Hello,

We sell and hire out crop-spraying machines to contractors who work in rice, orchards and hill farms, where a tractor sinks or can't turn. We need a battery-powered spraying drone that carries 50 L of liquid. We expect to take 1,500 a year. The factory cost should stay under 7,000 euros, with batteries and without charger.

It travels in a pickup. Packed, it may take up 1.3 by 1.3 m and 0.95 m of height, and one person must get it ready without tools. In the air it may span 4 m. Empty, with batteries, it may weigh 65 kg, because two people lift it. Anything that one person swaps in the field may weigh 9 kg.

Our chargers and field generators are built for 51.8 V nominal, and for a machine that draws 13.2 kW while it hovers with a full tank. We want six minutes in the air with a full tank and a fifth of the charge left. If a battery fails, the drone must still be able to land.

It should spray up to 20 L/min, in droplets of 50 to 500 microns that the pilot can change in flight. It must keep its height over the crop, see obstacles ahead and behind, and know to within a litre how much liquid is left. One person should refill it and change batteries in two minutes, and must not be able to put a battery in the wrong way round.

It lands on rough field edges. It must stand full on a 15 degree slope, and take a landing at three times its full weight. It meets pesticide and fertiliser all day and a hose every evening, so the electrics must be IP67.

Processes and suppliers are your choice.

Regards

## Design

**Weight, lift and span**

1. **Loads.** I budget 55 kg with batteries, so 105 kg full, or 1,030 N. With four rotors each lifts 258 N in hover. I size arms, frame and drives for 460 N a rotor, 1.8 times the weight, for climbing and gusts.

2. **Four rotors, not six.** Inside a 4 m circle, with 134 mm between discs, four rotors can have a radius of 0.79 m and six only 0.62 m. That is 7.8 m² of disc against 7.3 m², with two drives fewer to pay for. The price is that a lost rotor brings the machine down. So before release the flight board must hold it inside a mapped boundary, with everyone, the pilot included, farther outside than it can travel as it falls; this may leave field edges unsprayed. The model doesn't have this boundary control yet.

3. **Rotors of 1,422 mm, 1,100 mm from the centre.** Hover takes 15 N m at 1,730 rpm. At 60 A a drive, that is 4 × 60 × 51.8 = 12.4 kW. Power rises as the diameter falls: rotors of 1,200 mm would need 12.4 × 1,422 / 1,200 = 14.7 kW, over the limit.

**Getting 3.6 m into a pickup**

4. **Arms fold level, all the same way round, through 130°.** Folding down fails: the arms are 575 mm above the ground and each rotor is 608 mm beyond its hinge. The blades fold back along the arms.

5. **A screwed sleeve locks each fold.** The lift makes 460 × 0.608 = 280 N m at the hinge, about 250 N m after the tip's own weight. A latch would leave the hinge's play: 0.06 mm over 24 mm of pin becomes 1.5 mm at the rotor. So the arm's plug lies in a milled U, and an M56 × 3 sleeve draws a 3° cone tight round both. It takes nine turns by hand.

6. **Aluminium arm tubes, 48 × 2.** Carbon would save about 0.8 kg on all four arms. The cost aim decides against it. In the inner tube, where socket and hinge meet, the stress is 460 × 660 / 3,191 = 95 MPa.

7. **A bolted square frame of 36 × 80 × 2 box rails.** Welding would soften the 6063-T6. Each arm's moment splits between two rails: 460 × 0.82 / 1.41 = 267 N m each. Over screws 48 mm apart that is 5.6 kN a screw, so they are 8 mm shoulder screws in reamed holes (111 MPa in shear), with bonded inserts behind them.

**Drives**

8. **Direct-drive outrunners.** The peak is 27 N m at 2,300 rpm. The motor gives 18 N m continuously and 35 N m at its peak, so no reducer is needed. The shaft runs in two 6004 bearings; a washer under the lower one takes the lift.

9. **Two-blade propellers on a rocking hub,** so that uneven lift on the blades doesn't bend the shaft. A bronze bush spreads each blade's estimated 4.6 kN pull: 4,600 / (12 × 16) = 24 MPa.

**Liquid**

10. **The tank hangs through the frame.** A box of the same plan standing on the frame would need 50,000,000 / (416 × 486) = 247 mm, which puts its lid near 910 mm and its load high. Sunk, the sump is at 260 mm and the lid at 820 mm.

11. **Spinning discs under the rotors.** A pressure nozzle ties droplet size to flow; a disc's speed sets it separately. At 5 L/min and 12,000 rpm the teeth need 0.083 × 1,257 × 0.041² = 0.18 N m; the motor is rated at 0.2 N m. That leaves 0.02 N m for the drag of lip seal and air, which must be measured.

12. **Two pumps of 15 L/min,** each feeding one side at 10 L/min through a flow meter with a shut-off valve. Without the valve the tank would drain by its own head. The tank stands on four 1,000 N load cells, which weigh what is left.

**Power and sensing**

13. **Two 14S 20 Ah packs in parallel.** One 40 Ah pack would weigh about 15 kg, over the lifting limit. If one pack fails, the other must give 13,200 / 51.8 = 255 A; its board bears 300 A, but the cells' rating for that current is still to be set. A key on the foot stops a pack that is turned round.

14. **Two electronics cases.** Bus bars and flight board are at the rear; the receiver, with its compass, is at the front, away from those currents. Radars look forward, back and down, and a camera looks forward.

15. **Power leads and the arms' hoses run inside.** The packs' 25 mm² leads run in the side rails. Each arm carries a 10 mm² pair, a CAN lead and an 8 mm hose; three loose turns beyond the hinge give up the length that folding takes.

**Standing on a field edge**

16. **Two bent hoops make four feet.** At three times the weight each foot takes 772 N. At the leg socket's mouth that is up to 772 × 128 / 992 = 100 MPa in the 28 × 2 tube. Two crossbars tie the hoops and carry radars.

**Making it**

- *Arm joints, sockets, motor mounts, bells:* die-cast A380. Four alike per machine make 6,000 a year, which pays for dies. They need draft, and stock where seats are bored.
- *Rails, arm tubes, crossbars:* sawn and, where they have holes, drilled in jigs.
- *Landing hoops:* bent soft, then aged.
- *Tank:* rotationally moulded HDPE, 3.2 mm thick. Its neck isn't accurate enough to seal, so a moulded collar carries lid and seal.
- *Blades, bays, cases, filler:* injection moulded, with draft.
- *Plates and brackets:* laser cut, bent where needed.
- *Motor bases, shafts, fold pins:* turned.
- *Bought:* motor parts, bearings, cells, controller and battery boards, pumps, meters, load cells, radars, camera, receiver.

**Assembly and service**

1. Bond inserts and sleeves into the rails; bolt the frame; add the landing gear.
2. Fit electronics cases and battery bays; draw in the looms.
3. Bond the inner tubes into the sockets and the inner knuckles onto the tubes. Build each outer arm on the bench, pin it on and screw its sleeve home.
4. Build the tank with pumps and load cells, lower it in and bolt it from below.
5. Screw down the power lugs, plug the boards, close the cases, fit the hood.
6. Fit propellers, then batteries.

For service, four bolts under the frame free the tank once its hoses and leads are off, and one pin frees an arm once its sleeve, leads and hose are undone.

**Check against the brief**

- 50 L: to be tested by filling; estimated 53 L to the brim.
- Span 4 m: met, 3,622 mm over the tips.
- Packed 1.3 × 1.3 × 0.95 m: met, about 1.16 m square and 821 mm high over the breather.
- No tools: sleeves and blades are made to move by hand; whether a hand still frees the 3° cones after a day's spraying is to be tested.
- 65 kg: to be weighed; estimated 55 kg.
- 9 kg to swap: to be weighed; about 7.5 kg a pack.
- 51.8 V: met, 14 × 3.7 V.
- 13.2 kW in hover: not shown; 12.4 kW is only 6% under, on an estimated rotor efficiency that must be measured. Full-flow spraying adds about 1.6 kW, so the first seconds on a full tank draw 14.0 kW. Whether the limit covers spraying is a question to the buyer; if so, the flight board must hold the flow back until the tank is lighter.
- Six minutes: to be tested; 40 Ah × 0.8 / 255 A = 7.5 min.
- Landing on one pack: to be tested. Both packs must be seated before take-off.
- 20 L/min: to be tested; the pumps are rated for 30.
- Droplets: to be tested. The atomizers have no check valves, so hoses may drip after shut-off, and pesticide can reach whoever folds the arms. Before release each atomizer's inlet needs a check valve that stays shut against the head of its own hose.
- Height and obstacles: to be tested in flight.
- Liquid to a litre: to be tested, since hoses between tank and frame carry some load.
- Two-minute turnround: to be tested.
- Battery turned round: met, by the key.
- 15° slope: met. Even with all the mass at 785 mm, it tips at atan(257 / 785) = 18°.
- Three times the weight: to be tested; the hoop's 100 MPa, against a yield of 276 MPa, needs all four feet down. Two feet make it 200 MPa, before the notch of the bolt holes. Hoop, sockets and clamps are not proven and must be worked out before release.
- IP67: not met yet, and to be tested. It applies to the two cases and to potted boards, cells and plugs; controller and pack housings drain. The rotor motors are open; their windings and phase plugs still need sealing.
- Pesticide and fertiliser: not shown. PC-ABS cases, EPDM seals and coated aluminium must be soaked in the liquids used, which the buyer has to list.
- 7,000 euros: not costed. Aluminium tubes, four like arms and shared left and right parts serve it.

design.py (build123d, millimetres) builds the pieces and their assembly, and ends with product, the parts list, where each made piece names the folder of its shop programs. Its other words: bodies: what moves as one, the first standing still; joins: how the copies of a body hold; joints: a tree, each at 0 in the pose drawn; stops: copies that meet at the end of a range; cables: drawn only; order: each copy with the way it comes from, and how far; show: about six seconds of the product at work; limbs: a latch, tab or flap that bends as part of its piece; carries: the load of its use; yearly: how many are made in a year; spec: the ratings, loads, sizes and flows of such a product; drives: what moves each axis; tools: tool points with their payload; balances: it walks, flies, swims or balances; tolerances: datums, sizes and fits that matter, by piece. Part 1 of 5:

FILE: design.py
"""A 50 L four-rotor crop sprayer with folding arms, two batteries and four centrifugal atomizers."""

import math
from collections import defaultdict, namedtuple
from functools import cache

from build123d import *


ADD, CUT, KEEP = Mode.ADD, Mode.SUBTRACT, Mode.INTERSECT
X, Y, Z = Vector(1, 0, 0), Vector(0, 1, 0), Vector(0, 0, 1)
ALONG_X = Plane.YZ
BOTH = (1, -1)
FOUR = [(a, b) for a in BOTH for b in BOTH]

# A drilled hole. tap: depth of its thread (d is then the major diameter); kind: "drill", "ream", or "face" for a spot face.
Bore = namedtuple("Bore", "at along d depth tap kind", defaults=(0, "drill"))
PITCH = {3: 0.5, 4: 0.7, 5: 0.8, 6: 1, 8: 1.25}
CLEAR = {3: 3.4, 4: 4.5, 5: 5.5, 6: 6.6}
PILOT = {2.9: 2.4, 3.5: 2.9, 4.2: 3.4}
NOOK, WIDE_NOOK = 1.2, 1.5  # inside corners of mouldings: half of a wall of 2.5, and of 3
SHUT_OFF = 4  # the lean of an edge along which the halves of a mould shut on each other

# ---- Layout. Arm stations are measured from the middle of the frame, heights on an arm from its axis.
ARM_Z = 575
ARM_ANGLES = (225, 315, 45, 135)  # front left, front right, rear right, rear left
SPIN = (-1, 1, -1, 1)  # 1 is anticlockwise from above
ROTOR_ANGLES = (-45, 42, 3, 38)
TEETER_ANGLES = (-5.5, -2, 6, 2)
FOLD_X, ESC_X, ROTOR_X = 492, 877, 1100
PROP_R = 711

# ---- Frame: two rails and two cross members of one box section
FRAME = 222
RAIL_W, RAIL_H, RAIL_WALL, RAIL_L = 36, 80, 2, 370
RAIL_AT = FRAME - RAIL_W / 2
FRAME_TOP, FRAME_FOOT = ARM_Z + RAIL_H / 2, ARM_Z - RAIL_H / 2
CORNER_X = FRAME * math.sqrt(2)
WING_BOLT, BOLT_ROW, CORNER_BOLT = 172, 24, 150
CASE_BOLT, TANK_BOLT, NOSE_BOLT = 103, 92, 55
BAY_BOLTS = (-100, -42, 42, 100)
LOOM_HOLES, LOOM_D = (-74, -46, -18, 18, 46, 74), 26
SIGNAL_HOLE, SIGNAL_D, LANE = (14, 26), 18, 9.4  # leads and hoses run a lane to either side of the sleeves
HOSE_HOLES, HOSE_HOLE_D, LEAD_HOLE, LEAD_D, SOCKET_LEADS, CELL_LEAD = (112, 128), 11, 30, 20, 12, 70
SLEEVE_D, SLEEVE_WALL, GROMMET_D = 9, 1.2, 7
INSERT_L, INSERT_CHEEK, INSERT_BAND, BOND_GAP = 44, 1.6, 11, 0.2
FITTED_D, FITTED_THREAD, SOCKET_SHANK = 8, 11, 20  # shoulder screws ISO 7379, 8 f9 with M6, in H7 holes
CORNER_T, MAST_X, MAST_LEAD, MAST_SCREW = 4, 21, 15, 24
CORNER_HOLE = ((RAIL_AT + CORNER_BOLT) / math.sqrt(2) - CORNER_X, (RAIL_AT - CORNER_BOLT) / math.sqrt(2))

TUBE_D, TUBE_WALL, TUBE_SEAT = 48, 2, 48.3  # the seat leaves a bond line round drawn tube
WING_T, SOCKET_END, SOCKET_DEPTH, SOCKET_SCREW = 7, 126, 60, 108
KNUCKLE_START, KNUCKLE_SEAT, KNUCKLE_SCREW = CORNER_X + SOCKET_END - FOLD_X, -14, -34
INNER_START = CORNER_X + SOCKET_END - SOCKET_DEPTH
OUTER_START, OUTER_END = FOLD_X + 4, 1018
PIN_Y, PIN_D, PIN_STEP, EAR_R, EAR_IN, EAR_OUT, LUG_R, LUG_Z = 42, 8, 12, 11, 13.05, 21, 10, 12
FOLD_RANGE, SLOT_BACK = 130, -10.3
# The lift's 250 N m crosses the fold from metal to metal: the plug lies in a milled U of the tongue, between jaws above and below it,
# and the sleeve's self-locking cone closes the U on it (7 kN at each end, 20 MPa; 30 MPa of bending in the tongue)
SLEEVE_START, TONGUE_END, TONGUE_R, TONGUE_ANGLE, JAW_Y, SEAT_PLAY, TAKE_UP = 21, 46, 33, 3, 10, 0.03, 4
PLUG_END, PLUG_TURNED, PLUG_SCREW, PLUG_SCREW_ANGLE = 86, 41, 13, 55
LOCK_D, LOCK_PITCH, LOCK_THREAD, LOCK_TURNS, LOCK_RIBS = 56, 3, (TONGUE_END + TAKE_UP + 1, 75), 9, 12
WHIP_X, WHIP_HOLE = ESC_X - 8, 7  # where an arm has no antenna, the hole drains it

# ---- Landing gear
LEG_D, LEG_WALL, LEG_BORE, LEG_TOP, LEG_LEAN = 28, 2, 28.3, 282, 20.4
LEG_BEND = 62  # the tightest that the tube bears
LEG_SOCKET_L, LEG_SEAT, LEG_BOLT, LEG_FLANGE = 64, 14, 44, 6
FOOT_IN, ARCH_Y, ARCH_Z = 169, 122, 152
BAR_D, BAR_WALL, BAR_Z, BAR_SHORT = 18, 1.5, 249, 20
LEG_DOWN = Vector(math.sin(math.radians(LEG_LEAN)), 0, -math.cos(math.radians(LEG_LEAN)))
TEE_ANGLE = math.degrees(math.acos(LEG_DOWN.X / math.sqrt(2)))
TEE_THROUGH, TEE_LUGS, TEE_SEAT, TEE_LUG_T = (-38, 38), [(28, 20), (16, -24), (38, -16)], 18.5, 6

# ---- Motor mount and controller
DECK_Z, NECK_Z, SPLIT = 27, 43, 1
CLAMP_X, CLAMP_BOLTS = -114, (13, 31)
MOTOR_PCD, MOTOR_PILOT, STALK_BOLT = 70, 50, 36
CLOCK_Z, CLOCK_FACE, GUARD_SCREW_Z, GUARD_FACE = 7, 38, 10, 54
PHASE_Y, PHASE_Z, PHASE_HOLE, PHASE_NOTCH = (-10, 0, 10), 32, 8, 31
ESC_L, ESC_W, ESC_FOOT, ESC_TOP, ESC_BOARD_Z = 138, 66, 16, 58, 38
ESC_LUG, ESC_LUG_Z, ESC_SCREW, ESC_SCREW_Z, ESC_FACE = 47, -36, 53, 21, 32.5
ESC_BOARD_SCREWS, CHEEK_PEG = (58, 21), 30
LENS_AT, LENS_W, LENS_H = (-28, 42), 34, 17

# ---- Motor, inside
MOTOR_D, RING_BORE, RING_Z, BELL_TOP = 144, 137, (37, 73), 83
STATOR_D, STATOR_BORE, STACK_Z, SLOTS, POLES = 128, 56, (43, 65), 36, 42
SHAFT_D, BEARING_D, BEARING_W, BEARING_Z = 20, 42, 12, (27, 56)  # two ball bearings 6004
BASE_D, BASE_TOP, YOKE_D, YOKE_Z, YOKE_SCREWS = 88, 68, 62, 82, (22, 10)

# ---- Propeller: 260 N at 1730 rpm and 15 N m in loaded hover, 460 N at 2300 rpm and 27 N m
BLADE_Z, BLADE_BOLT, ROOT_R, ROOT_T, PIVOT_D, BLADE_EYE = 125, 57, 21, 16, 8.2, 12
BLOCK_L, BLOCK_W, BLOCK_H, BLOCK_BOLT, PLATE_T = 71, 32, 18, 26, 4
FORK_GAP, FORK_FACE, FORK_FLOOR, TOWER = 33.5, 22.5, 110, 16  # the teeter bolt's shoulder spans both faces, so its nut cannot pinch the fork
TEETER_PLAY = 0.3  # of the hub in the fork, over the flanges of its bushes
BUSH_SEAT = (FORK_GAP - TEETER_PLAY) / 2 - 1
# radius, leading edge, trailing edge, height of the leading edge, of the trailing edge, thickness
BLADE_ROWS = [(72, 19, -19, 0, 0, 15), (95, 23, -24, 0, -4, 14), (125, 29, -40, 4, -13, 11), (155, 33, -56, 7, -21, 8),
              (178, 35, -61, 8, -23, 6.4), (215, 36, -57, 9, -21, 5.8), (280, 35, -49, 10, -16, 5.7), (355, 33, -42, 10, -11, 5.6),
              (445, 30, -35, 10, -6, 5.4), (535, 26, -29, 10, -2, 4.8), (610, 21, -26, 10, 1, 4.2), (670, 14, -24, 9, 2, 3.3), (PROP_R, 4, -24, 7, 3, 2.4)]

# ---- Atomizer
STALK_END, GUIDE_T, FLEX_D, FLEX_L = -105, 2, 26, 55
POD_TOP = STALK_END - GUIDE_T - FLEX_L
POD_SEAM, POD_FOOT, POD_EAR, FEED_T = -204, -268, 26, 7
INLET_X, POD_LEAD_Y, POD_MOTOR_SCREW = -26, 16, 13
DISC_SHAFT, DISC_FLAT, DISC_HUB, DISC_MID, DISC_END = 10, 4, -277, -286, -292

# ---- Tank and hood
TANK_WALL, TANK_FOOT, TANK_BROW, TANK_EDGE, TANK_NOOK = 3.2, 630, 690, 8, 2
SCOOP = [(163, -48), (250, -122), (250, 122), (163, 48)]  # lets the nose of a battery pass
TANK_HALF, TANK_FRONT, TANK_REAR = 208, -246, 240
CROWN_R, CROWN_Y, CROWN_Z, RIDGE_X, SHOULDER = 880, 50, 785, 104, 33
BELLY_HALF, BELLY_CORNER, BELLY_EDGE, BELLY_SLOPE = 170, 292, (167, 343), 12
SUMP_Z, SPOUT_Y, SPOUT_D, SPOUT_PITCH, SPOUT_END = 260, -45, 26.44, 1.814, 246  # the outlet is a G 3/4 bulkhead fitting
NECK_Y, NECK_W, NECK_L, NECK_R, NECK_TOP, NECK_LIP = 150, 196, 74, 24, 798.4, 7.5
COLLAR_FOOT, COLLAR_SCREW_Z, COLLAR_SEAT, COLLAR_TOP, LID_SEAT, LID_TOP = 785.2, 789, 801, 804, 806.4, 820
NECK_SEAL_T, LID_SEAL_T = 4, 3.5
COLLAR_SCREW_X, LID_HINGE, LID_LUG, LID_RANGE, LID_PIN_L = 55, (113, 806), 22, 217.9, 50
PUMP_AT, PUMP_PORT, PUMP_SCREW, PUMP_SHEET, PUMP_TAB_X, PUMP_TAB_Y, NUT_D = (158, -55, 297), (-16, 13), 22, 2, 20, 28, 9
NUT_FLANGE, TANK_SADDLE = 1.5, (230, 40, 3)
HOOD_WALL, HOOD_RIM, HOOD_SILL, HOOD_FLOOR, HOOD_SCREWS = 2.5, -248, -237, 528, [(x, -277) for x in (-75, -25, 25, 75)]
SHEET = 3
SENSOR_Y, SENSOR_Z, CAMERA_X, LAMP_X, METER_X = -229, 470, -78, 74, 120

# ---- Electronics cases
CASE_W, CASE_H, CASE_UP, CASE_DEEP, CASE_WALL, PAD_H, PAD_T, PAD_BEAD = 232, 98, 11, 44, 2.5, 74, 2.5, 0.7
GASKET_T, LID_GAP, LID_H = 2.5, 1.7, 14
LID_SCREWS = [(x, CASE_UP + s * 44) for x in (-111, 0, 111) for s in BOTH]
BOARD_W, BOARD_L, BOARD_R, BOARD_EDGE, BOARD_X, BOARD_Z, BOARD_T = 72, 82, 3, 4, 61, 26, 1.6
BUS_L, BUS_W, BUS_T, BUS_Y, BUS_Z, BUS_SCREW = 164, 10, 6, 17, 9, 60
LUG_REACH, LUG_T, LUG_BARREL, SEALING_WASHER_T = 10, 1.5, 8, 1

# ---- Batteries; the length of a pack lies along its own x, its plug toward its own y
PACK_X, PACK_Z, PACK_L, PACK_W, PACK_FOOT, PACK_TOP = 275, 365, 230, 86, 7, 272
SKIN_T, GROOVE_W, GROOVE_DEEP, PORT = 1.5, 28, 9, (109, 32)
SKIN_SCREW_X, SKIN_SCREW_Z = 101.5, (25, 99, 173, 247)
CELL, CELLS, CELL_X = (94, 11.4, 228), 7, 47.5
CAP_H, HANDLE_X, BMS_SCREWS, BMS_Z, PLUG_EAR = 22, 78, (56, 22), 6, 39
PLUG_Y, SHELF_Z, SHELF_T, BAY_FOOT, BAY_END, BAY_SIDE = PACK_X - RAIL_AT, FRAME_TOP - PACK_Z, 3, 173, 120, 45.2
CATCH_SCREW_Z, CATCH_Z, CATCH_T, CATCH_W, CATCH_BITE, CATCH_ANGLE, CATCH_SWING = 192, 247, 3, 14, 4, 12, 6.5


# ======== Features that many pieces use
def inset(points, by):
    """An anticlockwise polygon with every side moved inward."""
    moved = []
    for before, here, after in zip(points[-1:] + points, points, points[1:] + points[:1]):
        a, b = (Z.cross(Vector(q) - Vector(p)).normalized() for p, q in ((before, here), (here, after)))
        moved.append(tuple(Vector(here) + (a + b) * (by / (1 + a.dot(b))))[:2])
    return moved


def mirrored(half):
    """A polygon from its half at positive y, given with x rising."""
    return [(x, -y) for x, y in half] + half[::-1]


def polar(r, angle):
    return r * math.cos(math.radians(angle)), r * math.sin(math.radians(angle))


def slope(angle):
    return math.tan(math.radians(angle))


def outline(points, r=0, on=Plane.XY):
    with BuildSketch(on) as sketch:
        Polygon(*points, align=None)
        if r:
            fillet(sketch.vertices(), r)
    return sketch.sketch


def prism(points, z0, z1, r=0, draft=0, on=Plane.XY, mode=ADD):
    """The polygon, with corners r, from z0 to z1; it narrows by the draft on its way."""
    less = abs(z1 - z0) * slope(draft)
    loft([outline(points, r, on.offset(z0)), outline(inset(points, less), r and max(r - less, 0.3), on.offset(z1))], ruled=True, mode=mode)


def rectangle(w, l, at=(0, 0)):
    return [(at[0] + a * w / 2, at[1] + b * l / 2) for a, b in ((-1, -1), (1, -1), (1, 1), (-1, 1))]


def block(w, l, z0, z1, at=(0, 0), r=0, draft=0, on=Plane.XY, mode=ADD):
    prism(rectangle(w, l, at), z0, z1, r, draft, on, mode)


def turned(profile, on=Plane.XY, mode=ADD):
    """Revolves the (radius, height) profile about the plane's normal."""
    section = outline(profile, on=Plane(on.origin, x_dir=on.x_dir, z_dir=-on.y_dir))
    revolve(section, Axis(on.origin, on.z_dir), mode=mode)


def pegs(d, z0, z1, at=((0, 0),), draft=0, on=Plane.XY, mode=ADD):
    """Round bosses or holes of diameter d at z0, narrowing toward z1."""
    far = d / 2 - abs(z1 - z0) * slope(draft)
    start = [Plane(on.from_local_coords((*p, z0)), x_dir=on.x_dir, z_dir=on.z_dir * (z1 - z0)) for p in at]
    with Locations(*start):
        low = (Align.CENTER, Align.CENTER, Align.MIN)
        Cone(d / 2, far, abs(z1 - z0), align=low, mode=mode) if draft else Cylinder(d / 2, abs(z1 - z0), align=low, mode=mode)


def drill(bores):
    """Cuts the holes; a thread stands at its major diameter, over the tapping drill's hole."""
    for bore in bores:
        core = (bore.d - PITCH[bore.d] if bore.tap else bore.d) / 2
        side = [(bore.d / 2, -0.5), (bore.d / 2, bore.tap), (core, bore.tap)] if 0 < bore.tap < bore.depth else [(bore.d / 2, -0.5)]
        point = 0 if bore.kind == "face" else 0.6 * core
        turned([(0, -0.5), *side, (side[-1][0], bore.depth), (0, bore.depth + point)], Plane(bore.at, z_dir=bore.along), CUT)


def tapped(at, along, d, through):
    return Bore(at, along, d, through, through)


def trim(point, normal, by=0):
    """Takes away all that lies beyond a plane, moved inward by so much."""
    split(bisect_by=Plane(point, z_dir=normal).offset(-by), keep=Keep.BOTTOM)


def edges_at(edges, z):
    """The edges that lie flat at this height."""
    return [edge for edge in edges if all(abs((edge @ t).Z - z) < 1e-4 for t in (0, 0.5, 1))]


def roots(faces, z):
    """The edges round all that stands on a flat face at this height."""
    return edges_at([edge for face in faces for wire in face.inner_wires() for edge in wire.edges()], z)


def leg_corner(z):
    """The x, and the y, of a landing leg's axis at a height."""
    return (LEG_TOP + (FRAME_FOOT - z) * slope(LEG_LEAN)) / math.sqrt(2)


def bent_strip(points, t, width, r, on):
    """A strip of thickness t along a middle line, with bends of inner radius r, centred on the plane."""
    with BuildLine(on, mode=Mode.PRIVATE) as middle:
        FilletPolyline(*points, radius=r + t / 2)
    line = middle.wire()
    sweep(Plane(line @ 0, x_dir=on.z_dir, z_dir=line % 0) * Face(Wire.make_rect(width, t)), line)


# ======== Centre frame
def side_hole(x, z, d):
    return Bore((x, -RAIL_W / 2, z), Y, d, 4)


def top_hole(x, d):
    return Bore((x, 0, RAIL_H / 2), -Z, d, 4)


def sleeved(across, down, bolt):
    """Bolt holes whose near wall lets in a sleeve, so that the bolt cannot crush the section."""
    near = [side_hole(a * x, b * BOLT_ROW, SLEEVE_D + 0.1) for x in across for a, b in FOUR] + [top_hole(x, SLEEVE_D + 0.1) for x in down]
    return near + [Bore(Vector(hole.at) + hole.along * (RAIL_H if hole.along.Z else RAIL_W), -hole.along, CLEAR[bolt], 4) for hole in near]


CORNER_BORES = sleeved([], (CORNER_BOLT, -CORNER_BOLT), 6) + [side_hole(a * WING_BOLT, b * BOLT_ROW, FITTED_D + 0.5) for a, b in FOUR]
SIDE_RAIL_BORES = CORNER_BORES + sleeved([], BAY_BOLTS, 5) + [top_hole(s * SOCKET_LEADS, LEAD_D) for s in BOTH]
CROSS_MEMBER_BORES = (CORNER_BORES + sleeved([CASE_BOLT], (TANK_BOLT, -TANK_BOLT, NOSE_BOLT, -NOSE_BOLT), 5)
                      + [side_hole(x, 0, LOOM_D) for x in LOOM_HOLES]
                      + [side_hole(a * SIGNAL_HOLE[0], b * SIGNAL_HOLE[1], SIGNAL_D) for a, b in FOUR]
                      + [Bore((s * x, -LANE, -RAIL_H / 2), Z, HOSE_HOLE_D, 4) for s in BOTH for x in HOSE_HOLES]
                      + [Bore((s * LEAD_HOLE, 0, -RAIL_H / 2), Z, LEAD_D, 4) for s in BOTH]
                      + [top_hole(s * CELL_LEAD, GROMMET_D) for s in BOTH])


def rail(bores):
    with BuildPart() as piece:
        block(RAIL_W, RAIL_H, -RAIL_L / 2, RAIL_L / 2, r=3, on=ALONG_X)
        block(RAIL_W - 2 * RAIL_WALL, RAIL_H - 2 * RAIL_WALL, -RAIL_L / 2, RAIL_L / 2, r=1, on=ALONG_X, mode=CUT)
        drill(bores)
    return piece.part


def make_side_rail():
    return rail(SIDE_RAIL_BORES)


def make_cross_member():
    return rail(CROSS_MEMBER_BORES)


INSERT_W, INSERT_H = (size - 2 * (RAIL_WALL + BOND_GAP) for size in (RAIL_W, RAIL_H))
INSERT_ENDS = (RAIL_L / 2 - INSERT_L, RAIL_L / 2)
INSERT_BORES = ([Bore((WING_BOLT, -INSERT_W / 2, s * BOLT_ROW), Y, FITTED_D, 12, kind="ream") for s in BOTH]
                + [tapped((WING_BOLT, -INSERT_W / 2, s * BOLT_ROW), Y, 6, INSERT_W + 1) for s in BOTH]
                + [Bore((CORNER_BOLT, 0, INSERT_H / 2), -Z, SLEEVE_D + 0.1, INSERT_H)])


def insert_section():
    """Two bands for the fitted bolts between two cheeks; leads and hoses pass between and beside the bands."""
    clear = INSERT_W - 2 * INSERT_CHEEK
    with BuildSketch() as section:
        Rectangle(INSERT_W, INSERT_H)
        RectangleRounded(clear, 2 * BOLT_ROW - INSERT_BAND, 2, mode=CUT)
        with Locations(*[(0, s * (BOLT_ROW + INSERT_BAND / 2 + 10)) for s in BOTH]):
            RectangleRounded(clear, 20, 2, mode=CUT)
        fillet(section.vertices().filter_by(lambda v: abs(v.Y) > INSERT_H / 2 - 0.01), 0.7)
    return section.sketch


def make_rail_insert():
    """Bonded into the end of a rail, it takes an arm's 240 N m from two fitted bolts (90 MPa of bearing) to the walls (2.5 MPa in the bond)"""
    with BuildPart() as piece:
        extrude(ALONG_X.offset(INSERT_ENDS[0]) * insert_section(), INSERT_L, dir=X)
        drill(INSERT_BORES)
    return piece.part


def radial_screw(x, angle, face):
    """A spot face and an M4 thread for the screw that pins a bonded tube."""
    out = Vector(0, *polar(1, angle))
    return [Bore(X * x + out * (face + 2), -out, 8.5, 2, kind="face"), tapped(X * x + out * face, -out, 4, face - 20)]


def wing_bolt(side, z):
    """Where a bolt stands on a wing of the arm socket, and the way out."""
    out, along = Vector(1, side, 0).normalized(), Vector(-1, side, 0).normalized()
    return out * WING_T + along * (FRAME - WING_BOLT) + Z * z, out


SOCKET_HEEL, SOCKET_FACE, KNUCKLE_FACE, PLUG_FACE = -45, 29.3, 28.5, 29.6
SOCKET_BORES = ([Bore(at, -out, FITTED_D, WING_T + 2, kind="ream") for at, out in (wing_bolt(a, b * BOLT_ROW) for a, b in FOUR)]
                + radial_screw(SOCKET_SCREW, 0, SOCKET_FACE) + radial_screw(SOCKET_SCREW, 180, SOCKET_FACE) + [Bore((MAST_LEAD, 0, 33), -Z, GROMMET_D, 9)])


def arm_socket_casting():
    """Its origin is the frame's outer corner; two wings hug rail and cross member."""
    seat = SOCKET_END - SOCKET_DEPTH
    with BuildPart() as piece:
        block(102, RAIL_H - 1, SOCKET_HEEL, 12, r=5, draft=1.5, on=ALONG_X)
        for s in BOTH:
            trim((0, 0, 0), (1, s, 0), -WING_T)
        turned([(0, -35), (35, -35), (33.5, -10), (30, 36), (28.8, SOCKET_END - 1), (28, SOCKET_END), (0, SOCKET_END)], ALONG_X)
        prism([(-28, -6), (28, -6), (31.6, -5), (31.6, 5), (28, 6), (-28, 6), (-31.6, 5), (-31.6, -5)], -30, SOCKET_END - 8, draft=0.7, on=ALONG_X)
        prism([(-60, -60), (0, 0), (-60, 60)], -50, 50, mode=CUT)
        turned([(0, -40), (30, -40), (28.5, -10), (25, 36), (24, seat - 10), (21.4, seat - 5), (21.5, seat - 0.3), (22.9, seat - 0.3), (23.7, SOCKET_END), (0, SOCKET_END)], ALONG_X, CUT)
    return piece.part


def tube_seat(mouth, floor):
    """A bored seat for a bonded arm tube, with its lead-in."""
    r, way = TUBE_SEAT / 2, math.copysign(1, floor - mouth)
    turned([(0, mouth), (r + 0.6, mouth), (r, mouth + way * 0.6), (r, floor), (0, floor)], ALONG_X, CUT)


def make_arm_socket():
    with BuildPart() as piece:
        add(arm_socket_casting())
        tube_seat(SOCKET_END, SOCKET_END - SOCKET_DEPTH)
        drill(SOCKET_BORES)
    return piece.part


MAST_PLATE_BORES = [tapped((MAST_X, s * MAST_SCREW, CORNER_T), -Z, 4, CORNER_T + 1) for s in BOTH]


def gusset(nose):
    with BuildPart() as piece:
        prism(mirrored([(-77, 42), (-61, 60), *nose]), 0, CORNER_T, r=6)
        pegs(CLEAR[6], 0, CORNER_T, [(CORNER_HOLE[0], s * CORNER_HOLE[1]) for s in BOTH], mode=CUT)
    return piece.part


def make_corner_plate():
    return gusset([(-2, 10)])


def mast_plate_blank():
    with BuildPart() as piece:
        add(gusset([(-26, 32), (32, 32), (44, 14)]))
        pegs(GROMMET_D, 0, CORNER_T, [(MAST_LEAD, 0)], mode=CUT)
    return piece.part


def make_mast_plate():
    with BuildPart() as piece:
        add(mast_plate_blank())
        drill(MAST_PLATE_BORES)
    return piece.part


MAST_H, MAST_FLANGE = 50, 3


def make_antenna_mast():
    with BuildPart() as piece:
        prism(mirrored([(-20, 12), (-6, 31), (6, 31), (20, 12)]), 0, MAST_FLANGE, r=4, draft=2)
        turned([(0, 0), (18.5, 0), (17.5, MAST_H - 8), (13, MAST_H), (0, MAST_H)])
        fillet(roots(piece.faces(), MAST_FLANGE), NOOK)
        turned([(0, 0), (16, 0), (15, MAST_H - 9), (11.4, MAST_H - 2.5), (0, MAST_H - 2.5)], mode=CUT)
        fillet(edges_at(piece.edges(), MAST_H - 2.5), NOOK)
        pegs(CLEAR[6], MAST_H - 3, MAST_H, mode=CUT)
        pegs(CLEAR[4], 0, MAST_FLANGE, [(0, s * MAST_SCREW) for s in BOTH], mode=CUT)
    return piece.part


# ======== Landing gear
LEG_AXIS = Plane((0, 0, 0), x_dir=Y, z_dir=LEG_DOWN)
LEG_FACE = 18
LEG_FLANGE_HOLES = [(CORNER_HOLE[0] + CORNER_X - LEG_TOP, s * CORNER_HOLE[1]) for s in BOTH]
LEG_SOCKET_BORES = ([Bore((*p, 0), -Z, CLEAR[6], LEG_FLANGE + 1) for p in LEG_FLANGE_HOLES]
                    + [Bore(LEG_DOWN * LEG_BOLT + Y * s * (LEG_FACE + 2), -Y * s, 11, 2, kind="face") for s in BOTH]
                    + [Bore(LEG_DOWN * LEG_BOLT + Y * LEG_FACE, -Y, CLEAR[5], 2 * LEG_FACE + 1)])


def leg_socket_casting():
    """Its origin is where the leg's axis meets the underside of the frame."""
    flange = mirrored([(-45, 42), (-29, 59), (27, 13)])
    shift = LEG_FLANGE * slope(LEG_LEAN)
    with BuildPart() as piece:
        loft([outline(flange, 6), outline([(x + shift, y) for x, y in inset(flange, 0.4)], 5.6, Plane.XY.offset(-LEG_FLANGE))], ruled=True)
        turned([(0, -9), (20, -9), (18.6, LEG_SOCKET_L - 1), (17.8, LEG_SOCKET_L), (0, LEG_SOCKET_L)], LEG_AXIS)
        trim((0, 0, 0), Z)
        turned([(0, -12), (14.5, -12), (13.5, LEG_SEAT - 8), (11, LEG_SEAT - 4), (11.1, LEG_SEAT - 0.3), (13, LEG_SEAT - 0.3), (13.7, LEG_SOCKET_L), (0, LEG_SOCKET_L)], LEG_AXIS, CUT)
    return piece.part


def make_leg_socket():
    r = LEG_BORE / 2
    with BuildPart() as piece:
        add(leg_socket_casting())
        turned([(0, LEG_SEAT), (r, LEG_SEAT), (r, LEG_SOCKET_L - 0.6), (r + 0.6, LEG_SOCKET_L), (0, LEG_SOCKET_L)], LEG_AXIS, CUT)
        drill(LEG_SOCKET_BORES)
    return piece.part


def hoop_path():
    """The corners of the right-hand hoop's centre line, from front to rear."""
    def spot(z, y=None):
        return Vector(leg_corner(z), -(y or leg_corner(z)), z)

    front = [spot(FRAME_FOOT + LEG_SEAT * LEG_DOWN.Z), spot(LEG_D / 2), spot(LEG_D / 2, FOOT_IN), spot(ARCH_Z, ARCH_Y)]
    return front + [Vector(p.X, -p.Y, p.Z) for p in front[::-1]]


def tee_plane(sx, sy):
    """At a crossbar's end: x along the bar, and the leg rising in the xy plane."""
    up = Vector(-sx * LEG_DOWN.X / math.sqrt(2), -sy * LEG_DOWN.X / math.sqrt(2), -LEG_DOWN.Z)
    return Plane((sx * leg_corner(BAR_Z), sy * leg_corner(BAR_Z), BAR_Z), x_dir=X * -sx, z_dir=(X * -sx).cross(up))


def hoop_bores():
    bores = []
    for top, foot, sy in ((*hoop_path()[:2], -1), (*hoop_path()[:-3:-1], 1)):
        across, tee = Vector(1, -sy, 0).normalized(), tee_plane(1, sy)
        bores.append(Bore(top + (foot - top).normalized() * (LEG_BOLT - LEG_SEAT) + across * LEG_D / 2, -across, CLEAR[5], LEG_D + 1))
        bores += [Bore(tee.from_local_coords((*polar(s, TEE_ANGLE), LEG_D / 2)), -tee.z_dir, CLEAR[4], LEG_D + 1) for s in TEE_THROUGH]
    return bores


def make_landing_hoop():
    with BuildPart() as piece:
        with BuildLine() as path:
            FilletPolyline(*hoop_path(), radius=LEG_BEND)
        with BuildSketch(Plane(hoop_path()[0], z_dir=hoop_path()[1] - hoop_path()[0])):
            Circle(LEG_D / 2)
            Circle(LEG_D / 2 - LEG_WALL, mode=CUT)
        sweep(path=path.wire())
        drill(hoop_bores())
    return piece.part


def tube(d, wall, x0, x1, bores=()):
    with BuildPart() as piece:
        turned([(d / 2 - wall, x0), (d / 2, x0), (d / 2, x1), (d / 2 - wall, x1)], ALONG_X)
        drill(bores)
    return piece.part


def make_short_sleeve():
    return tube(SLEEVE_D, SLEEVE_WALL, 0, RAIL_W - RAIL_WALL)


def make_long_sleeve():
    return tube(SLEEVE_D, SLEEVE_WALL, 0, RAIL_H - RAIL_WALL)


BAR_HALF = round(leg_corner(BAR_Z) - BAR_SHORT)


def make_crossbar():
    return tube(BAR_D, BAR_WALL, -BAR_HALF, BAR_HALF)


TEE_GAP = 0.4
TEE_LEG = Plane((0, 0, 0), x_dir=Z, z_dir=(*polar(1, TEE_ANGLE), 0))


def make_tee_clamp_a():
    """Half of the tee that squeezes a crossbar to a leg."""
    seats = [polar(s, TEE_ANGLE) for s in TEE_THROUGH]
    with BuildPart() as piece:
        turned([(0, -52), (15.6, -52), (17.2, -49), (17.2, 49), (15.6, 52), (0, 52)], TEE_LEG)
        turned([(0, 0), (12, 0), (12, 45), (10.6, 48), (0, 48)], ALONG_X)
        prism([(4, -34), (23, -31), (45, -22), (45, 0), (34, 27), (14, 32)], 0, 3.4, r=4, draft=3)
        pegs(11, 0, TEE_LUG_T, TEE_LUGS, draft=2)
        pegs(11, 10, TEE_SEAT, seats, draft=2)
        trim((0, 0, TEE_GAP), -Z)
        pegs(LEG_D, -60, 60, on=TEE_LEG, mode=CUT)
        pegs(BAR_D, 0, 60, on=ALONG_X, mode=CUT)
        pegs(CLEAR[4], 0, 20, TEE_LUGS + seats, mode=CUT)
    return piece.part


def make_tee_clamp_b():
    with BuildPart() as piece:
        add(make_tee_clamp_a())
        mirror(about=Plane.XY, mode=Mode.REPLACE)
    return piece.part


SADDLE_SCREWS, SADDLE_FOOT, SADDLE_T = [(a * 20, b * 18) for a, b in FOUR], -8.5, 3.5


def saddle_seat(mode=ADD):
    mouth = BAR_D / 2 - SADDLE_FOOT * slope(SHUT_OFF)
    pegs(BAR_D, -30, 30, on=ALONG_X, mode=mode)
    prism([(-mouth, SADDLE_FOOT), (mouth, SADDLE_FOOT), (BAR_D / 2, 0), (-BAR_D / 2, 0)], -30, 30, on=ALONG_X, mode=mode)


def make_radar_saddle():
    """Clamps a radar's back against a crossbar."""
    with BuildPart() as piece:
        block(56, 50, SADDLE_FOOT, SADDLE_FOOT + SADDLE_T, r=5, draft=2)
        prism([(-12.6, SADDLE_FOOT), (12.6, SADDLE_FOOT), (12, 0), (-12, 0)], -26, 26, on=ALONG_X)
        pegs(24, -26, 26, on=ALONG_X)
        trim((0, 0, SADDLE_FOOT), -Z)
        for s in BOTH:
            trim((s * 26, 0, SADDLE_FOOT), (s, 0, 0.04))
        saddle_seat(CUT)
        pegs(CLEAR[4], SADDLE_FOOT, 0, SADDLE_SCREWS, mode=CUT)
    return piece.part


# ======== Arms; the knuckles and the sleeve have their origin on the fold's plane
def pin_hole(x, angle):
    out = Vector(0, *polar(1, angle))
    return Bore(X * x + out * TUBE_D / 2, -out, CLEAR[4], 4)


INNER_TUBE_L = round(FOLD_X + KNUCKLE_SEAT - INNER_START)
INNER_TUBE_BORES = ([pin_hole(CORNER_X + SOCKET_SCREW - INNER_START, a) for a in (0, 180)]
                    + [pin_hole(FOLD_X + KNUCKLE_SCREW - INNER_START, a) for a in (90, 270)])
OUTER_TUBE_L = OUTER_END - OUTER_START
OUTER_TUBE_BORES = ([pin_hole(FOLD_X + PLUG_SCREW - OUTER_START, s * PLUG_SCREW_ANGLE) for s in BOTH]
                    + [Bore((ESC_X - OUTER_START, 0, TUBE_D / 2), -Z, 24, 8), Bore((WHIP_X - OUTER_START, 0, -TUBE_D / 2), Z, WHIP_HOLE, 4)]
                    + [Bore((ESC_X - s * CHEEK_PEG - OUTER_START, s * TUBE_D / 2, 0), -Y * s, 5, 4) for s in BOTH]
                    + [Bore((ROTOR_X + CLAMP_X - OUTER_START, s * TUBE_D / 2, CLOCK_Z), -Y * s, CLEAR[4], 7) for s in BOTH])


def make_inner_tube():
    return tube(TUBE_D, TUBE_WALL, 0, INNER_TUBE_L, INNER_TUBE_BORES)


def make_outer_tube():
    return tube(TUBE_D, TUBE_WALL, 0, OUTER_TUBE_L, OUTER_TUBE_BORES)


def both_ways(sketch, half, draft):
    """Extrudes a plan to both sides, thickest on the fold's plane."""
    with BuildPart() as lug:
        extrude(sketch, half, both=True)
        for a, b in FOUR:
            trim((0, 0, a * half), (b * slope(draft), 0, a))
    return lug.part


def cone(x, stock=0):
    """A point of the tongue's cone, as (radius, x)."""
    return TONGUE_R + stock - (x - SLEEVE_START) * slope(TONGUE_ANGLE), x


def seat_section(r, x):
    """The U in which the plug lies: round behind, and open the way that the arm folds."""
    with BuildSketch(ALONG_X.offset(x)) as section:
        Circle(r)
        Rectangle(JAW_Y + 5, 2 * r, align=(Align.MIN, Align.CENTER))
    return section.sketch


TONGUE_TURNED = SLEEVE_START - TAKE_UP - 1
FIXED_KNUCKLE_BORES = (radial_screw(KNUCKLE_SCREW, 90, KNUCKLE_FACE) + radial_screw(KNUCKLE_SCREW, 270, KNUCKLE_FACE)
                       + [Bore((0, PIN_Y, s * (EAR_OUT + 2)), -Z * s, 17, 2, kind="face") for s in BOTH]
                       + [Bore((0, PIN_Y, EAR_OUT), -Z, PIN_D, 2 * EAR_OUT + 2, kind="ream"), Bore((0, PIN_Y, EAR_OUT), -Z, PIN_STEP, 10, kind="ream")])


def knuckle_slot(mode):
    block(60, 2 * EAR_IN - 0.8, 14, SLOT_BACK + 0.4, at=(44, 0), draft=1, on=ALONG_X, mode=mode)


def fixed_knuckle_casting():
    with BuildSketch() as ears:
        with Locations((0, PIN_Y)):
            Circle(EAR_R)
        Polygon((-24, 18), (0, 18), (0, PIN_Y + EAR_R), (-15, PIN_Y + EAR_R - 15 * slope(SHUT_OFF)), (-23, 36), align=None)
    with BuildPart() as lugs:
        add(both_ways(ears.sketch, EAR_OUT + 0.8, 1.5))
        for s in BOTH:  # the rib between the pockets backs the fold's stop
            block(50, 15, -30, SLOT_BACK - 4, at=(35, s * 11), r=2, draft=2, on=ALONG_X, mode=CUT)
    with BuildPart() as piece:
        turned([(0, KNUCKLE_START), (28, KNUCKLE_START), (28.8, KNUCKLE_START + 1), (29.4, -16), (33.7, -5), (33.9, 0), cone(TONGUE_TURNED, 0.4), cone(TONGUE_END, 0.4), (0, TONGUE_END)], ALONG_X)
        loft([seat_section(LOCK_D / 2 - 1, 0), seat_section(LOCK_D / 2 - 0.3, TONGUE_END)], ruled=True, mode=CUT)
        prism([(0, JAW_Y), (TONGUE_END + 1, JAW_Y - 1.5), (TONGUE_END + 1, 40), (0, 40)], -40, 40, mode=CUT)
        add(lugs.part)
        knuckle_slot(CUT)
        turned([(0, KNUCKLE_START), (23.7, KNUCKLE_START), (23.1, KNUCKLE_SEAT - 0.3), (21.1, KNUCKLE_SEAT - 0.3), (21, -11.5), (24, -9), (24.4, 0), (0, 0)], ALONG_X, CUT)
    return piece.part


def make_fixed_knuckle():
    with BuildPart() as piece:
        add(fixed_knuckle_casting())
        tube_seat(KNUCKLE_START, KNUCKLE_SEAT)
        turned([cone(TONGUE_END + 1), cone(TONGUE_TURNED), cone(TONGUE_TURNED - 1, 1), cone(TONGUE_END + 1, 1)], ALONG_X, CUT)
        extrude(seat_section(LOCK_D / 2 + SEAT_PLAY, 0), TONGUE_END, dir=X, mode=CUT)
        block(50, 2 * EAR_IN, SLOT_BACK, 14, at=(35, 0), on=ALONG_X, mode=CUT)
        drill(FIXED_KNUCKLE_BORES)
    return piece.part


BUSH_D = 10
MOVING_KNUCKLE_BORES = ([radial_screw(PLUG_SCREW, s * PLUG_SCREW_ANGLE, PLUG_FACE)[1] for s in BOTH]
                        + [Bore((0, PIN_Y, s * (LUG_Z + 2)), -Z * s, 16, 2, kind="face") for s in BOTH]
                        + [Bore((0, PIN_Y, LUG_Z), -Z, BUSH_D, 2 * LUG_Z + 2, kind="ream")])


def moving_knuckle_casting():
    """The lug's straight flank lands on the floor of the slot when the arm is folded."""
    flank = 180 - FOLD_RANGE + math.degrees(math.atan((-SLOT_BACK - LUG_R) / EAR_R))
    heel = Vector(0, PIN_Y) + Vector(polar(LUG_R, flank))
    toe = heel + Vector(polar(15, flank - 90))
    with BuildSketch() as lug:
        with Locations((0, PIN_Y)):
            Circle(LUG_R)
        Polygon((0, 22), (toe.X + 1, 22), (toe.X, toe.Y), (heel.X, heel.Y), (0, PIN_Y), align=None)
    with BuildPart() as piece:
        add(both_ways(lug.sketch, LUG_Z + 0.6, 1.5))
        for end in (-20, 30):
            block(50, 6.4, 0, end, at=(40, 0), draft=-1.5, on=ALONG_X, mode=CUT)
        turned([(0, 0), (29.2, 0), (28.3, PLUG_END), (0, PLUG_END)], ALONG_X)
        for s in BOTH:
            block(4, 9, 0, PLUG_SCREW + 5, at=(PLUG_FACE - 1.9, 0), draft=0.6, on=ALONG_X.rotated((s * PLUG_SCREW_ANGLE, 0, 0)))
        turned([(0, 0), (23.4, 0), (22, 0.8), (21.5, 2), (21.4, 4.3), (22.8, 4.3), (23.7, PLUG_END), (0, PLUG_END)], ALONG_X, CUT)
    return piece.part


def make_moving_knuckle():
    """Its mouth is flared where the leads slide as the arm folds."""
    r = LOCK_D / 2
    with BuildPart() as stock:
        block(JAW_Y + 32, 64, 0, PLUG_TURNED + 1, at=((JAW_Y - 32) / 2, 0), on=ALONG_X)
        extrude(seat_section(r, 0), PLUG_TURNED + 1, dir=X, mode=CUT)
    with BuildPart() as piece:
        add(moving_knuckle_casting())
        add(stock.part, mode=CUT)
        turned([(r + 2, PLUG_TURNED - 2), (r, PLUG_TURNED), (r, PLUG_END - 2), (r - 2, PLUG_END), (0, PLUG_END), (0, PLUG_END + 1), (r + 2, PLUG_END + 1)], ALONG_X, CUT)
        tube_seat(PLUG_END, OUTER_START - FOLD_X)
        drill(MOVING_KNUCKLE_BORES)
    return piece.part


RIB_END = 66
SLEEVE_CONE = [cone(x, -0.03) for x in (SLEEVE_START, TONGUE_END + TAKE_UP)]  # as drawn up tight


def lock_sleeve_casting():
    with BuildPart() as piece:
        turned([(0, SLEEVE_START), (35.3, SLEEVE_START), (34.2, 76), (31.5, PLUG_END), (0, PLUG_END)], ALONG_X)
        for k in range(LOCK_RIBS):
            rib = ALONG_X.rotated((360 * k / LOCK_RIBS, 0, 0))
            prism([(33.3, -5.9), (36.2, -4.2), (36.2, 4.2), (33.3, 5.9)], SLEEVE_START, RIB_END, draft=0.9, on=rib)
        turned([(0, SLEEVE_START), cone(SLEEVE_START, -0.4), cone(LOCK_THREAD[0] - 1.4, -0.4), (26.2, LOCK_THREAD[0] - 1.4), (25.95, LOCK_THREAD[1]),
                (28.6, LOCK_THREAD[1]), (29, PLUG_END), (0, PLUG_END)], ALONG_X, CUT)
    return piece.part


def make_lock_sleeve():
    with BuildPart() as piece:
        add(lock_sleeve_casting())
        turned([(0, SLEEVE_START), *SLEEVE_CONE, (LOCK_D / 2 + 1, LOCK_THREAD[0] - 1), (LOCK_D / 2, LOCK_THREAD[0]), (LOCK_D / 2, LOCK_THREAD[1]), (0, LOCK_THREAD[1])], ALONG_X, CUT)
    return piece.part


# Three disc springs under the lock nut draw the pin's step down on the lug with 3 kN: about 6 N m of friction keeps a folded arm where it is put
PIN_R, STEP_R, PIN_HEAD, SPRING_PACK = PIN_D / 2 - 0.02, PIN_STEP / 2 - 0.02, EAR_OUT + 0.5, 2.8
PIN_THREAD = (-EAR_OUT - SPRING_PACK - 11, -EAR_OUT - 0.5)
FOLD_PIN = [(0, PIN_THREAD[0]), (PIN_R - 1, PIN_THREAD[0]), (PIN_R, PIN_THREAD[0] + 1), (PIN_R, LUG_Z + 1), (STEP_R, LUG_Z + 1), (STEP_R, PIN_HEAD),
            (7.5, PIN_HEAD), (7.5, PIN_HEAD + 3), (7, PIN_HEAD + 3.5), (0, PIN_HEAD + 3.5)]
PIN_FLATS = 13


def revolved(profile, bores=()):
    with BuildPart() as piece:
        turned(profile)
        drill(bores)
    return piece.part


def make_fold_pin():
    with BuildPart() as piece:
        turned(FOLD_PIN)
        for s in BOTH:
            trim((s * PIN_FLATS / 2, 0, 0), (s, 0, 0))
    return piece.part


# ======== Arm tip; mount, cap and guard have their origin on the rotor's axis
MOUNT_START, MOUNT_STEP, MOUNT_R, MOUNT_WALL, DECK_T = -152, -76, 50, 3.5, 5
NECK_PLAN = mirrored([(MOUNT_START, 31), (CLAMP_X - 27, 31), (CLAMP_X - 22, 39), (CLAMP_X + 22, 39), (CLAMP_X + 27, 33), (MOUNT_STEP, 33)])
DECK_PLAN = mirrored([(MOUNT_STEP - 12, 32), (-52, 33), (-22, MOUNT_R), (22, MOUNT_R), (MOUNT_R, 22)])
CLAMP_HOLES = [(CLAMP_X + a * CLAMP_BOLTS[0], b * CLAMP_BOLTS[1]) for a, b in FOUR]
MOTOR_HOLES = [polar(MOTOR_PCD / 2, 45 + 90 * k) for k in range(4)]
STATOR_HOLES = [polar(MOTOR_PCD / 2, 90 * k) for k in range(4)]
MOUNT_BORES = ([Bore((*p, SPLIT), Z, 5, 19, 15) for p in CLAMP_HOLES] + [Bore((0, s * STALK_BOLT, SPLIT), Z, 5, 16, 12) for s in BOTH]
               + [Bore((MOUNT_STEP, y, PHASE_Z), -X, PHASE_HOLE, 7) for y in PHASE_Y]
               + [Bore((CLAMP_X, s * (CLOCK_FACE + 2), CLOCK_Z), -Y * s, 8.5, 2, kind="face") for s in BOTH]
               + [tapped((CLAMP_X, s * CLOCK_FACE, CLOCK_Z), -Y * s, 4, 8) for s in BOTH]
               + [tapped((12, s * MOUNT_R, GUARD_SCREW_Z), -Y * s, 4, 9) for s in BOTH])


def mount_openings(mode):
    """The tube's saddle, and the notch that the phases pass."""
    pegs(TUBE_D, MOUNT_START - 8, CLAMP_X + 22, on=ALONG_X, mode=mode)
    block(16, PHASE_NOTCH, SPLIT, PHASE_Z + 4, at=(MOUNT_START, 0), draft=SHUT_OFF, mode=mode)


def motor_mount_casting():
    with BuildPart() as room:
        prism(inset(NECK_PLAN, MOUNT_WALL), SPLIT, NECK_Z - MOUNT_WALL, r=2, draft=1.5)
        prism(inset(DECK_PLAN, MOUNT_WALL), SPLIT, DECK_Z - DECK_T, r=3, draft=2)
        pegs(9.6, DECK_Z, SPLIT, [(0, s * STALK_BOLT) for s in BOTH], draft=1, mode=CUT)
        for x, y in CLAMP_HOLES:
            block(9.2, 16, NECK_Z, SPLIT, at=(x, y * 1.1), r=3, draft=0.8, mode=CUT)
            block(4.4, 18, NECK_Z, SPLIT, at=(x, y * 0.75), draft=1, mode=CUT)
        for s in BOTH:
            block(20, 8, NECK_Z, SPLIT, at=(CLAMP_X, s * 36), draft=1, mode=CUT)
            block(4, 12, DECK_Z, SPLIT, at=(0, s * (MOUNT_R - 7)), draft=1.5, mode=CUT)
            block(9, 8, DECK_Z, SPLIT, at=(12, s * (MOUNT_R - 3.5)), draft=2, mode=CUT)
    with BuildPart() as piece:
        prism(NECK_PLAN, SPLIT, NECK_Z, r=4, draft=1)
        chamfer(piece.faces().sort_by(Axis.Z)[-1].edges(), 2)
        prism(DECK_PLAN, SPLIT, DECK_Z, r=6, draft=1.5)
        add(room.part, mode=CUT)
        mount_openings(CUT)
        pegs(MOTOR_PILOT + 0.5, DECK_Z, DECK_Z - DECK_T, draft=2, mode=CUT)
        pegs(7, DECK_Z, DECK_Z - DECK_T, MOTOR_HOLES, draft=2, mode=CUT)
    return piece.part


def make_motor_mount():
    with BuildPart() as piece:
        add(motor_mount_casting())
        drill(MOUNT_BORES)
    return piece.part


CAP_SEAT, CAP_FOOT = -8, -43


def make_mount_cap():
    """A half shell with a bolting flange and three deep ribs."""
    with BuildPart() as piece:
        pegs(TUBE_D + 8, CLAMP_X - 19.5, CLAMP_X + 19.5, on=ALONG_X)
        trim((0, 0, -SPLIT), Z)
        for x in (-20.2, 0, 20.2):
            block(4.4, 76, -SPLIT, CAP_FOOT, at=(CLAMP_X + x, 0), draft=1)
        block(41, 4, -SPLIT, CAP_FOOT + 5, at=(CLAMP_X, 0), draft=1)
        for s in BOTH:
            trim((0, s * 37.5, -24), (0, s, -0.75))
        block(45, 79, -SPLIT, CAP_SEAT, at=(CLAMP_X, 0), r=2, draft=1)
        pegs(TUBE_D, CLAMP_X - 30, CLAMP_X + 30, on=ALONG_X, mode=CUT)
        pegs(6, -SPLIT, CAP_SEAT, CLAMP_HOLES, draft=2, mode=CUT)
    return piece.part


GUARD_ROWS = [(30, [(-87, 41), (-50, 48), (-22, 58), (21, 58), (56, 27)]), (24, [(-90, 46), (-50, 53), (-22, 63), (23, 63), (61, 30)]),
              (-8, [(-88, 45), (-50, 51), (-22, 61), (22, 61), (59, 29)]), (-29, [(-86.5, 34), (-50, 41), (-22, 51), (18, 51), (48, 24)]),
              (-44, [(-42, 20), (-36, 27), (-20, 36), (12, 36), (34, 18)])]
GUARD_BORES = [b for s in BOTH for b in (Bore((12, s * 64, GUARD_SCREW_Z), -Y * s, 10, 64 - GUARD_FACE, kind="face"), Bore((12, s * GUARD_FACE, GUARD_SCREW_Z), -Y * s, CLEAR[4], 6))]


def guard_window():
    with BuildPart() as window:
        prism([(-14, -20), (14, -20), (24, 17), (-24, 17)], 66, 54, r=4, draft=20, on=ALONG_X)
        block(20, 22, 66, 44, at=(0, 0), r=2, draft=2, on=ALONG_X)
    return window.part


def guard_room():
    with BuildPart() as room:
        prism(inset(mirrored([(-100, 39), (-52, 34), *DECK_PLAN[:4:-1][2:]]), -0.9), 31, -10, r=6, draft=1)
        block(80, 54, 31, -24.5, at=(-60, 0), r=4, draft=1)
        block(84, 44, 31, -51, at=(-20, 0), r=8, draft=1)
    return room.part


def guard_body():
    """Its open end leans, for the halves of the mould shut on each other there."""
    with BuildPart() as body:
        loft([outline(mirrored(half), 0, Plane.XY.offset(z)) for z, half in GUARD_ROWS], ruled=True)
    return body.part


def tip_guard_moulding():
    with BuildPart() as piece:
        add(guard_body())
        add([guard_room(), guard_window()], mode=CUT)
    return piece.part


def make_tip_guard():
    with BuildPart() as piece:
        add(tip_guard_moulding())
        drill(GUARD_BORES)
    return piece.part


# ======== Speed controller, with its origin on the tube's axis
ESC_WALL, ESC_ROOF, ESC_FINS = 2.5, 51, 9
ESC_BOARD_HOLES = [(a * ESC_BOARD_SCREWS[0], b * ESC_BOARD_SCREWS[1]) for a, b in FOUR]

ESC_BORES = ([Bore((a * ESC_SCREW, b * (ESC_FACE + 2), ESC_SCREW_Z), -Y * b, 7.5, 2, kind="face") for a, b in FOUR]
             + [Bore((a * ESC_SCREW, b * ESC_FACE, ESC_SCREW_Z), -Y * b, 3.8, 4) for a, b in FOUR]
             + [Bore((*p, ESC_BOARD_Z + BOARD_T), Z, 3, 9, 7) for p in ESC_BOARD_HOLES])


def lens_plane(side):
    return Plane((LENS_AT[0], side * ESC_W / 2, LENS_AT[1]), x_dir=X, z_dir=Y * side)


def esc_window(side, reach=2):
    with BuildPart() as window:
        block(LENS_W, LENS_H, 1, -5, r=2.5, draft=3, on=lens_plane(side))
        block(LENS_W, LENS_H, 1, reach, r=2.5, on=lens_plane(side))
    return window.part


def esc_openings(mode):
    """The tube's saddle, and the notch that the phases pass."""
    pegs(TUBE_D + 1, -80, 80, on=ALONG_X, mode=mode)
    block(12, PHASE_NOTCH, ESC_FOOT, PHASE_Z + 4, at=(ESC_L / 2, 0), draft=SHUT_OFF, mode=mode)


def esc_case_casting():
    plan = mirrored([(-ESC_L / 2, 24), (-ESC_L / 2 + 7, ESC_W / 2), (ESC_L / 2, ESC_W / 2)])
    with BuildPart() as room:
        prism(inset(plan, ESC_WALL), ESC_FOOT, ESC_ROOF, r=2, draft=1.5)
        pegs(8, ESC_ROOF, ESC_BOARD_Z + BOARD_T, ESC_BOARD_HOLES, draft=3, mode=CUT)
    with BuildPart() as piece:
        prism(plan, ESC_FOOT, ESC_ROOF + ESC_WALL, r=4, draft=1.2)
        prism(mirrored([(-66, 22), (-60, 30), (-6, 30)]), ESC_ROOF, ESC_TOP - 1, r=3, draft=15)
        for k in range(ESC_FINS):
            block(68, 2.8, ESC_ROOF + 1, ESC_TOP, at=(32, 6.8 * (k - ESC_FINS // 2)), draft=4)
        add(room.part, mode=CUT)
        esc_openings(CUT)
        add([esc_window(s) for s in BOTH], mode=CUT)
    return piece.part


def make_esc_case():
    with BuildPart() as piece:
        add(esc_case_casting())
        drill(ESC_BORES)
    return piece.part


def make_lamp_lens():
    with BuildPart() as piece:
        block(LENS_W - 0.4, LENS_H - 0.2, 0.5, -2.5, r=2.4, draft=3)
    return piece.part


CHEEK_GAP, CHEEK_W, CHEEK_PLAN, CHEEK_LUG = 0.5, 30.1, ((120, 42), (0, 7)), 5.5


def cheek_room(wall):
    with BuildPart() as room:
        block(*(v - 2 * wall for v in CHEEK_PLAN[0]), CHEEK_GAP, CHEEK_W - wall, at=CHEEK_PLAN[1], r=4.5 - wall, draft=1.1)
        if wall:
            fillet(edges_at(room.edges(), CHEEK_W - wall), NOOK)
    return room.part


def cheek_notch():
    with BuildPart() as notch:
        block(41, 12, 0, 13, at=(0, 27), draft=SHUT_OFF)
    return notch.part


def make_esc_cheek():
    """One of two like halves that grip the tube; z points away from the split, y up."""
    screws = [(s * ESC_SCREW, ESC_SCREW_Z) for s in BOTH]
    lugs = [(s * ESC_LUG, ESC_LUG_Z) for s in BOTH]
    with BuildPart() as piece:
        add(cheek_room(0))
        for x, y in lugs:
            turned([(0, x - 8), (TUBE_D / 2, x - 8), (27, x - 7.6), (27, x + 7.6), (TUBE_D / 2, x + 8), (0, x + 8)], ALONG_X)
            block(14, 22, CHEEK_GAP, CHEEK_LUG, at=(x, y + 3), r=6, draft=2)
        add(cheek_room(2.5), mode=CUT)
        for x, y in screws:
            block(8.6, 9.6, CHEEK_W - 1, 17, at=(x + math.copysign(0.7, x), y + 1.2), r=2, draft=1)
        trim((0, 0, CHEEK_GAP), -Z)
        pegs(TUBE_D, -80, 80, on=ALONG_X, mode=CUT)
        add(cheek_notch(), mode=CUT)
        pegs(4.9, CHEEK_W - 2, TUBE_D / 2 - TUBE_WALL, [(CHEEK_PEG, 0)], draft=0.6)  # keys it to the tube
        pegs(PILOT[3.5] + 0.1, CHEEK_W, 18.5, screws, draft=0.6, mode=CUT)
        pegs(CLEAR[4], 0, CHEEK_LUG, lugs, mode=CUT)
    return piece.part


# ======== Motor; heights are those on the arm
BEARING_SEAT = BEARING_D / 2 - 0.01  # N7, with bearings of C3 play; it grips to 60 C, and retaining compound holds the outer rings above that
BASE_OUTSIDE = [(MOTOR_PILOT / 2 - 0.5, DECK_Z - 2), (MOTOR_PILOT / 2, DECK_Z - 1.5), (MOTOR_PILOT / 2, DECK_Z), (BASE_D / 2 - 0.5, DECK_Z), (BASE_D / 2, DECK_Z + 0.5),
                (BASE_D / 2, RING_Z[0] - 0.5), (BASE_D / 2 - 0.5, RING_Z[0]), (STATOR_BORE / 2 - 0.03, RING_Z[0]), (STATOR_BORE / 2 - 0.03, BASE_TOP - 1), (STATOR_BORE / 2 - 1, BASE_TOP)]
BASE_INSIDE = [(BEARING_SEAT + 0.5, BASE_TOP), (BEARING_SEAT, BASE_TOP - 0.5), (BEARING_SEAT, BEARING_Z[1]), (18.5, BEARING_Z[1]), (18.5, BEARING_Z[0] + BEARING_W),
               (BEARING_SEAT, BEARING_Z[0] + BEARING_W), (BEARING_SEAT, DECK_Z - 1.5), (BEARING_SEAT + 0.5, DECK_Z - 2)]
BASE_BORES = [tapped((*p, DECK_Z), Z, d, 12) for d, holes in ((6, MOTOR_HOLES), (4, STATOR_HOLES)) for p in holes]


def make_motor_base():
    return revolved(BASE_OUTSIDE + BASE_INSIDE, BASE_BORES)


SHAFT_END, SHAFT_HEAD = BEARING_Z[0] + 0.4, YOKE_Z + 3
SHAFT_OUTSIDE = [(9.4, SHAFT_END), (SHAFT_D / 2, SHAFT_END + 1), (SHAFT_D / 2, BASE_TOP + 0.5), (SHAFT_D / 2 + 0.02, BASE_TOP + 1), (SHAFT_D / 2 + 0.02, YOKE_Z),
                 (12, YOKE_Z), (12, SHAFT_HEAD - 0.5), (11.5, SHAFT_HEAD)]
SHAFT_BORES = [Bore((0, 0, SHAFT_END), Z, 8, 21, 17), Bore((0, 0, SHAFT_HEAD), -Z, 12, 28)]


def make_motor_shaft():
    return revolved([(0, SHAFT_END), *SHAFT_OUTSIDE, (0, SHAFT_HEAD)], SHAFT_BORES)


SPACER = (10.1, 13, BEARING_Z[1] - BEARING_Z[0] - BEARING_W)


def make_bearing_spacer():
    inner, outer, length = SPACER
    return revolved([(inner, 0), (outer, 0), (outer, length), (inner, length)])


BELL_UNDER, BELL_VENTS, BELL_SPIGOT, BELL_NOSE = 79, 12, 69, 13
YOKE_HOLES = [(a * YOKE_SCREWS[0], b * YOKE_SCREWS[1]) for a, b in FOUR]
BELL_BORES = [tapped((*p, YOKE_Z), -Z, 5, 12) for p in YOKE_HOLES]


def motor_bell_casting():
    """A disc on twelve posts; the ribs between hub and posts pump air out through the gaps."""
    r = MOTOR_D / 2
    with BuildPart() as posts:
        turned([(65, BELL_UNDER), (65.5, BELL_SPIGOT), (RING_BORE / 2 + 0.3, BELL_SPIGOT), (RING_BORE / 2 + 0.5, RING_Z[1] - 0.3), (r - 0.3, RING_Z[1] - 0.3), (r - 0.2, 76), (r - 0.2, BELL_UNDER)])
        for k in range(BELL_VENTS):
            block(20, 22, BELL_SPIGOT - 1, 76.5, at=(r - 3, 0), draft=3, on=Plane.XY.rotated((0, 0, 360 * (k + 0.5) / BELL_VENTS)), mode=CUT)
    with BuildPart() as piece:
        turned([(0, BELL_UNDER), (64, BELL_UNDER), (66, 76.5), (r, 76.5), (r - 0.2, 80.5), (r - 2, 82), (YOKE_D / 2 + 2, BELL_TOP + 0.3), (0, BELL_TOP + 0.3)])
        add(posts.part)
        turned([(0, BASE_TOP - 0.4), (BELL_NOSE, BASE_TOP - 0.4), (BELL_NOSE + 0.2, 71), (15.6, 71.5), (16, BELL_UNDER), (0, BELL_UNDER)])
        pegs(10, BELL_UNDER, 72, YOKE_HOLES, draft=3)
        for k in range(BELL_VENTS):
            block(52, 3, BELL_UNDER, 74, at=(41, 0), draft=3, on=Plane.XY.rotated((0, 0, 360 * k / BELL_VENTS)))
        pegs(SHAFT_D - 0.6, BASE_TOP - 1, BELL_TOP + 1, draft=1.5, mode=CUT)
    return piece.part


def make_motor_bell():
    with BuildPart() as piece:
        add(motor_bell_casting())
        turned([(0, BELL_TOP + 1), (YOKE_D / 2 + 0.15, BELL_TOP + 1), (YOKE_D / 2 + 0.15, YOKE_Z), (SHAFT_D / 2 + 0.5, YOKE_Z), (SHAFT_D / 2, YOKE_Z - 0.5),
                (SHAFT_D / 2, BASE_TOP + 1), (SHAFT_D / 2 + 1, BASE_TOP), (20, BASE_TOP), (20, BASE_TOP - 1), (0, BASE_TOP - 1)], mode=CUT)
        turned([(RING_BORE / 2 - 0.03, BELL_SPIGOT - 1), (75, BELL_SPIGOT - 1), (75, RING_Z[1]), (RING_BORE / 2 - 0.03, RING_Z[1])], mode=CUT)
        drill(BELL_BORES)
    return piece.part


# ======== Propeller
YOKE_FLANGE, YOKE_FLAT = YOKE_Z + 6, 30.5
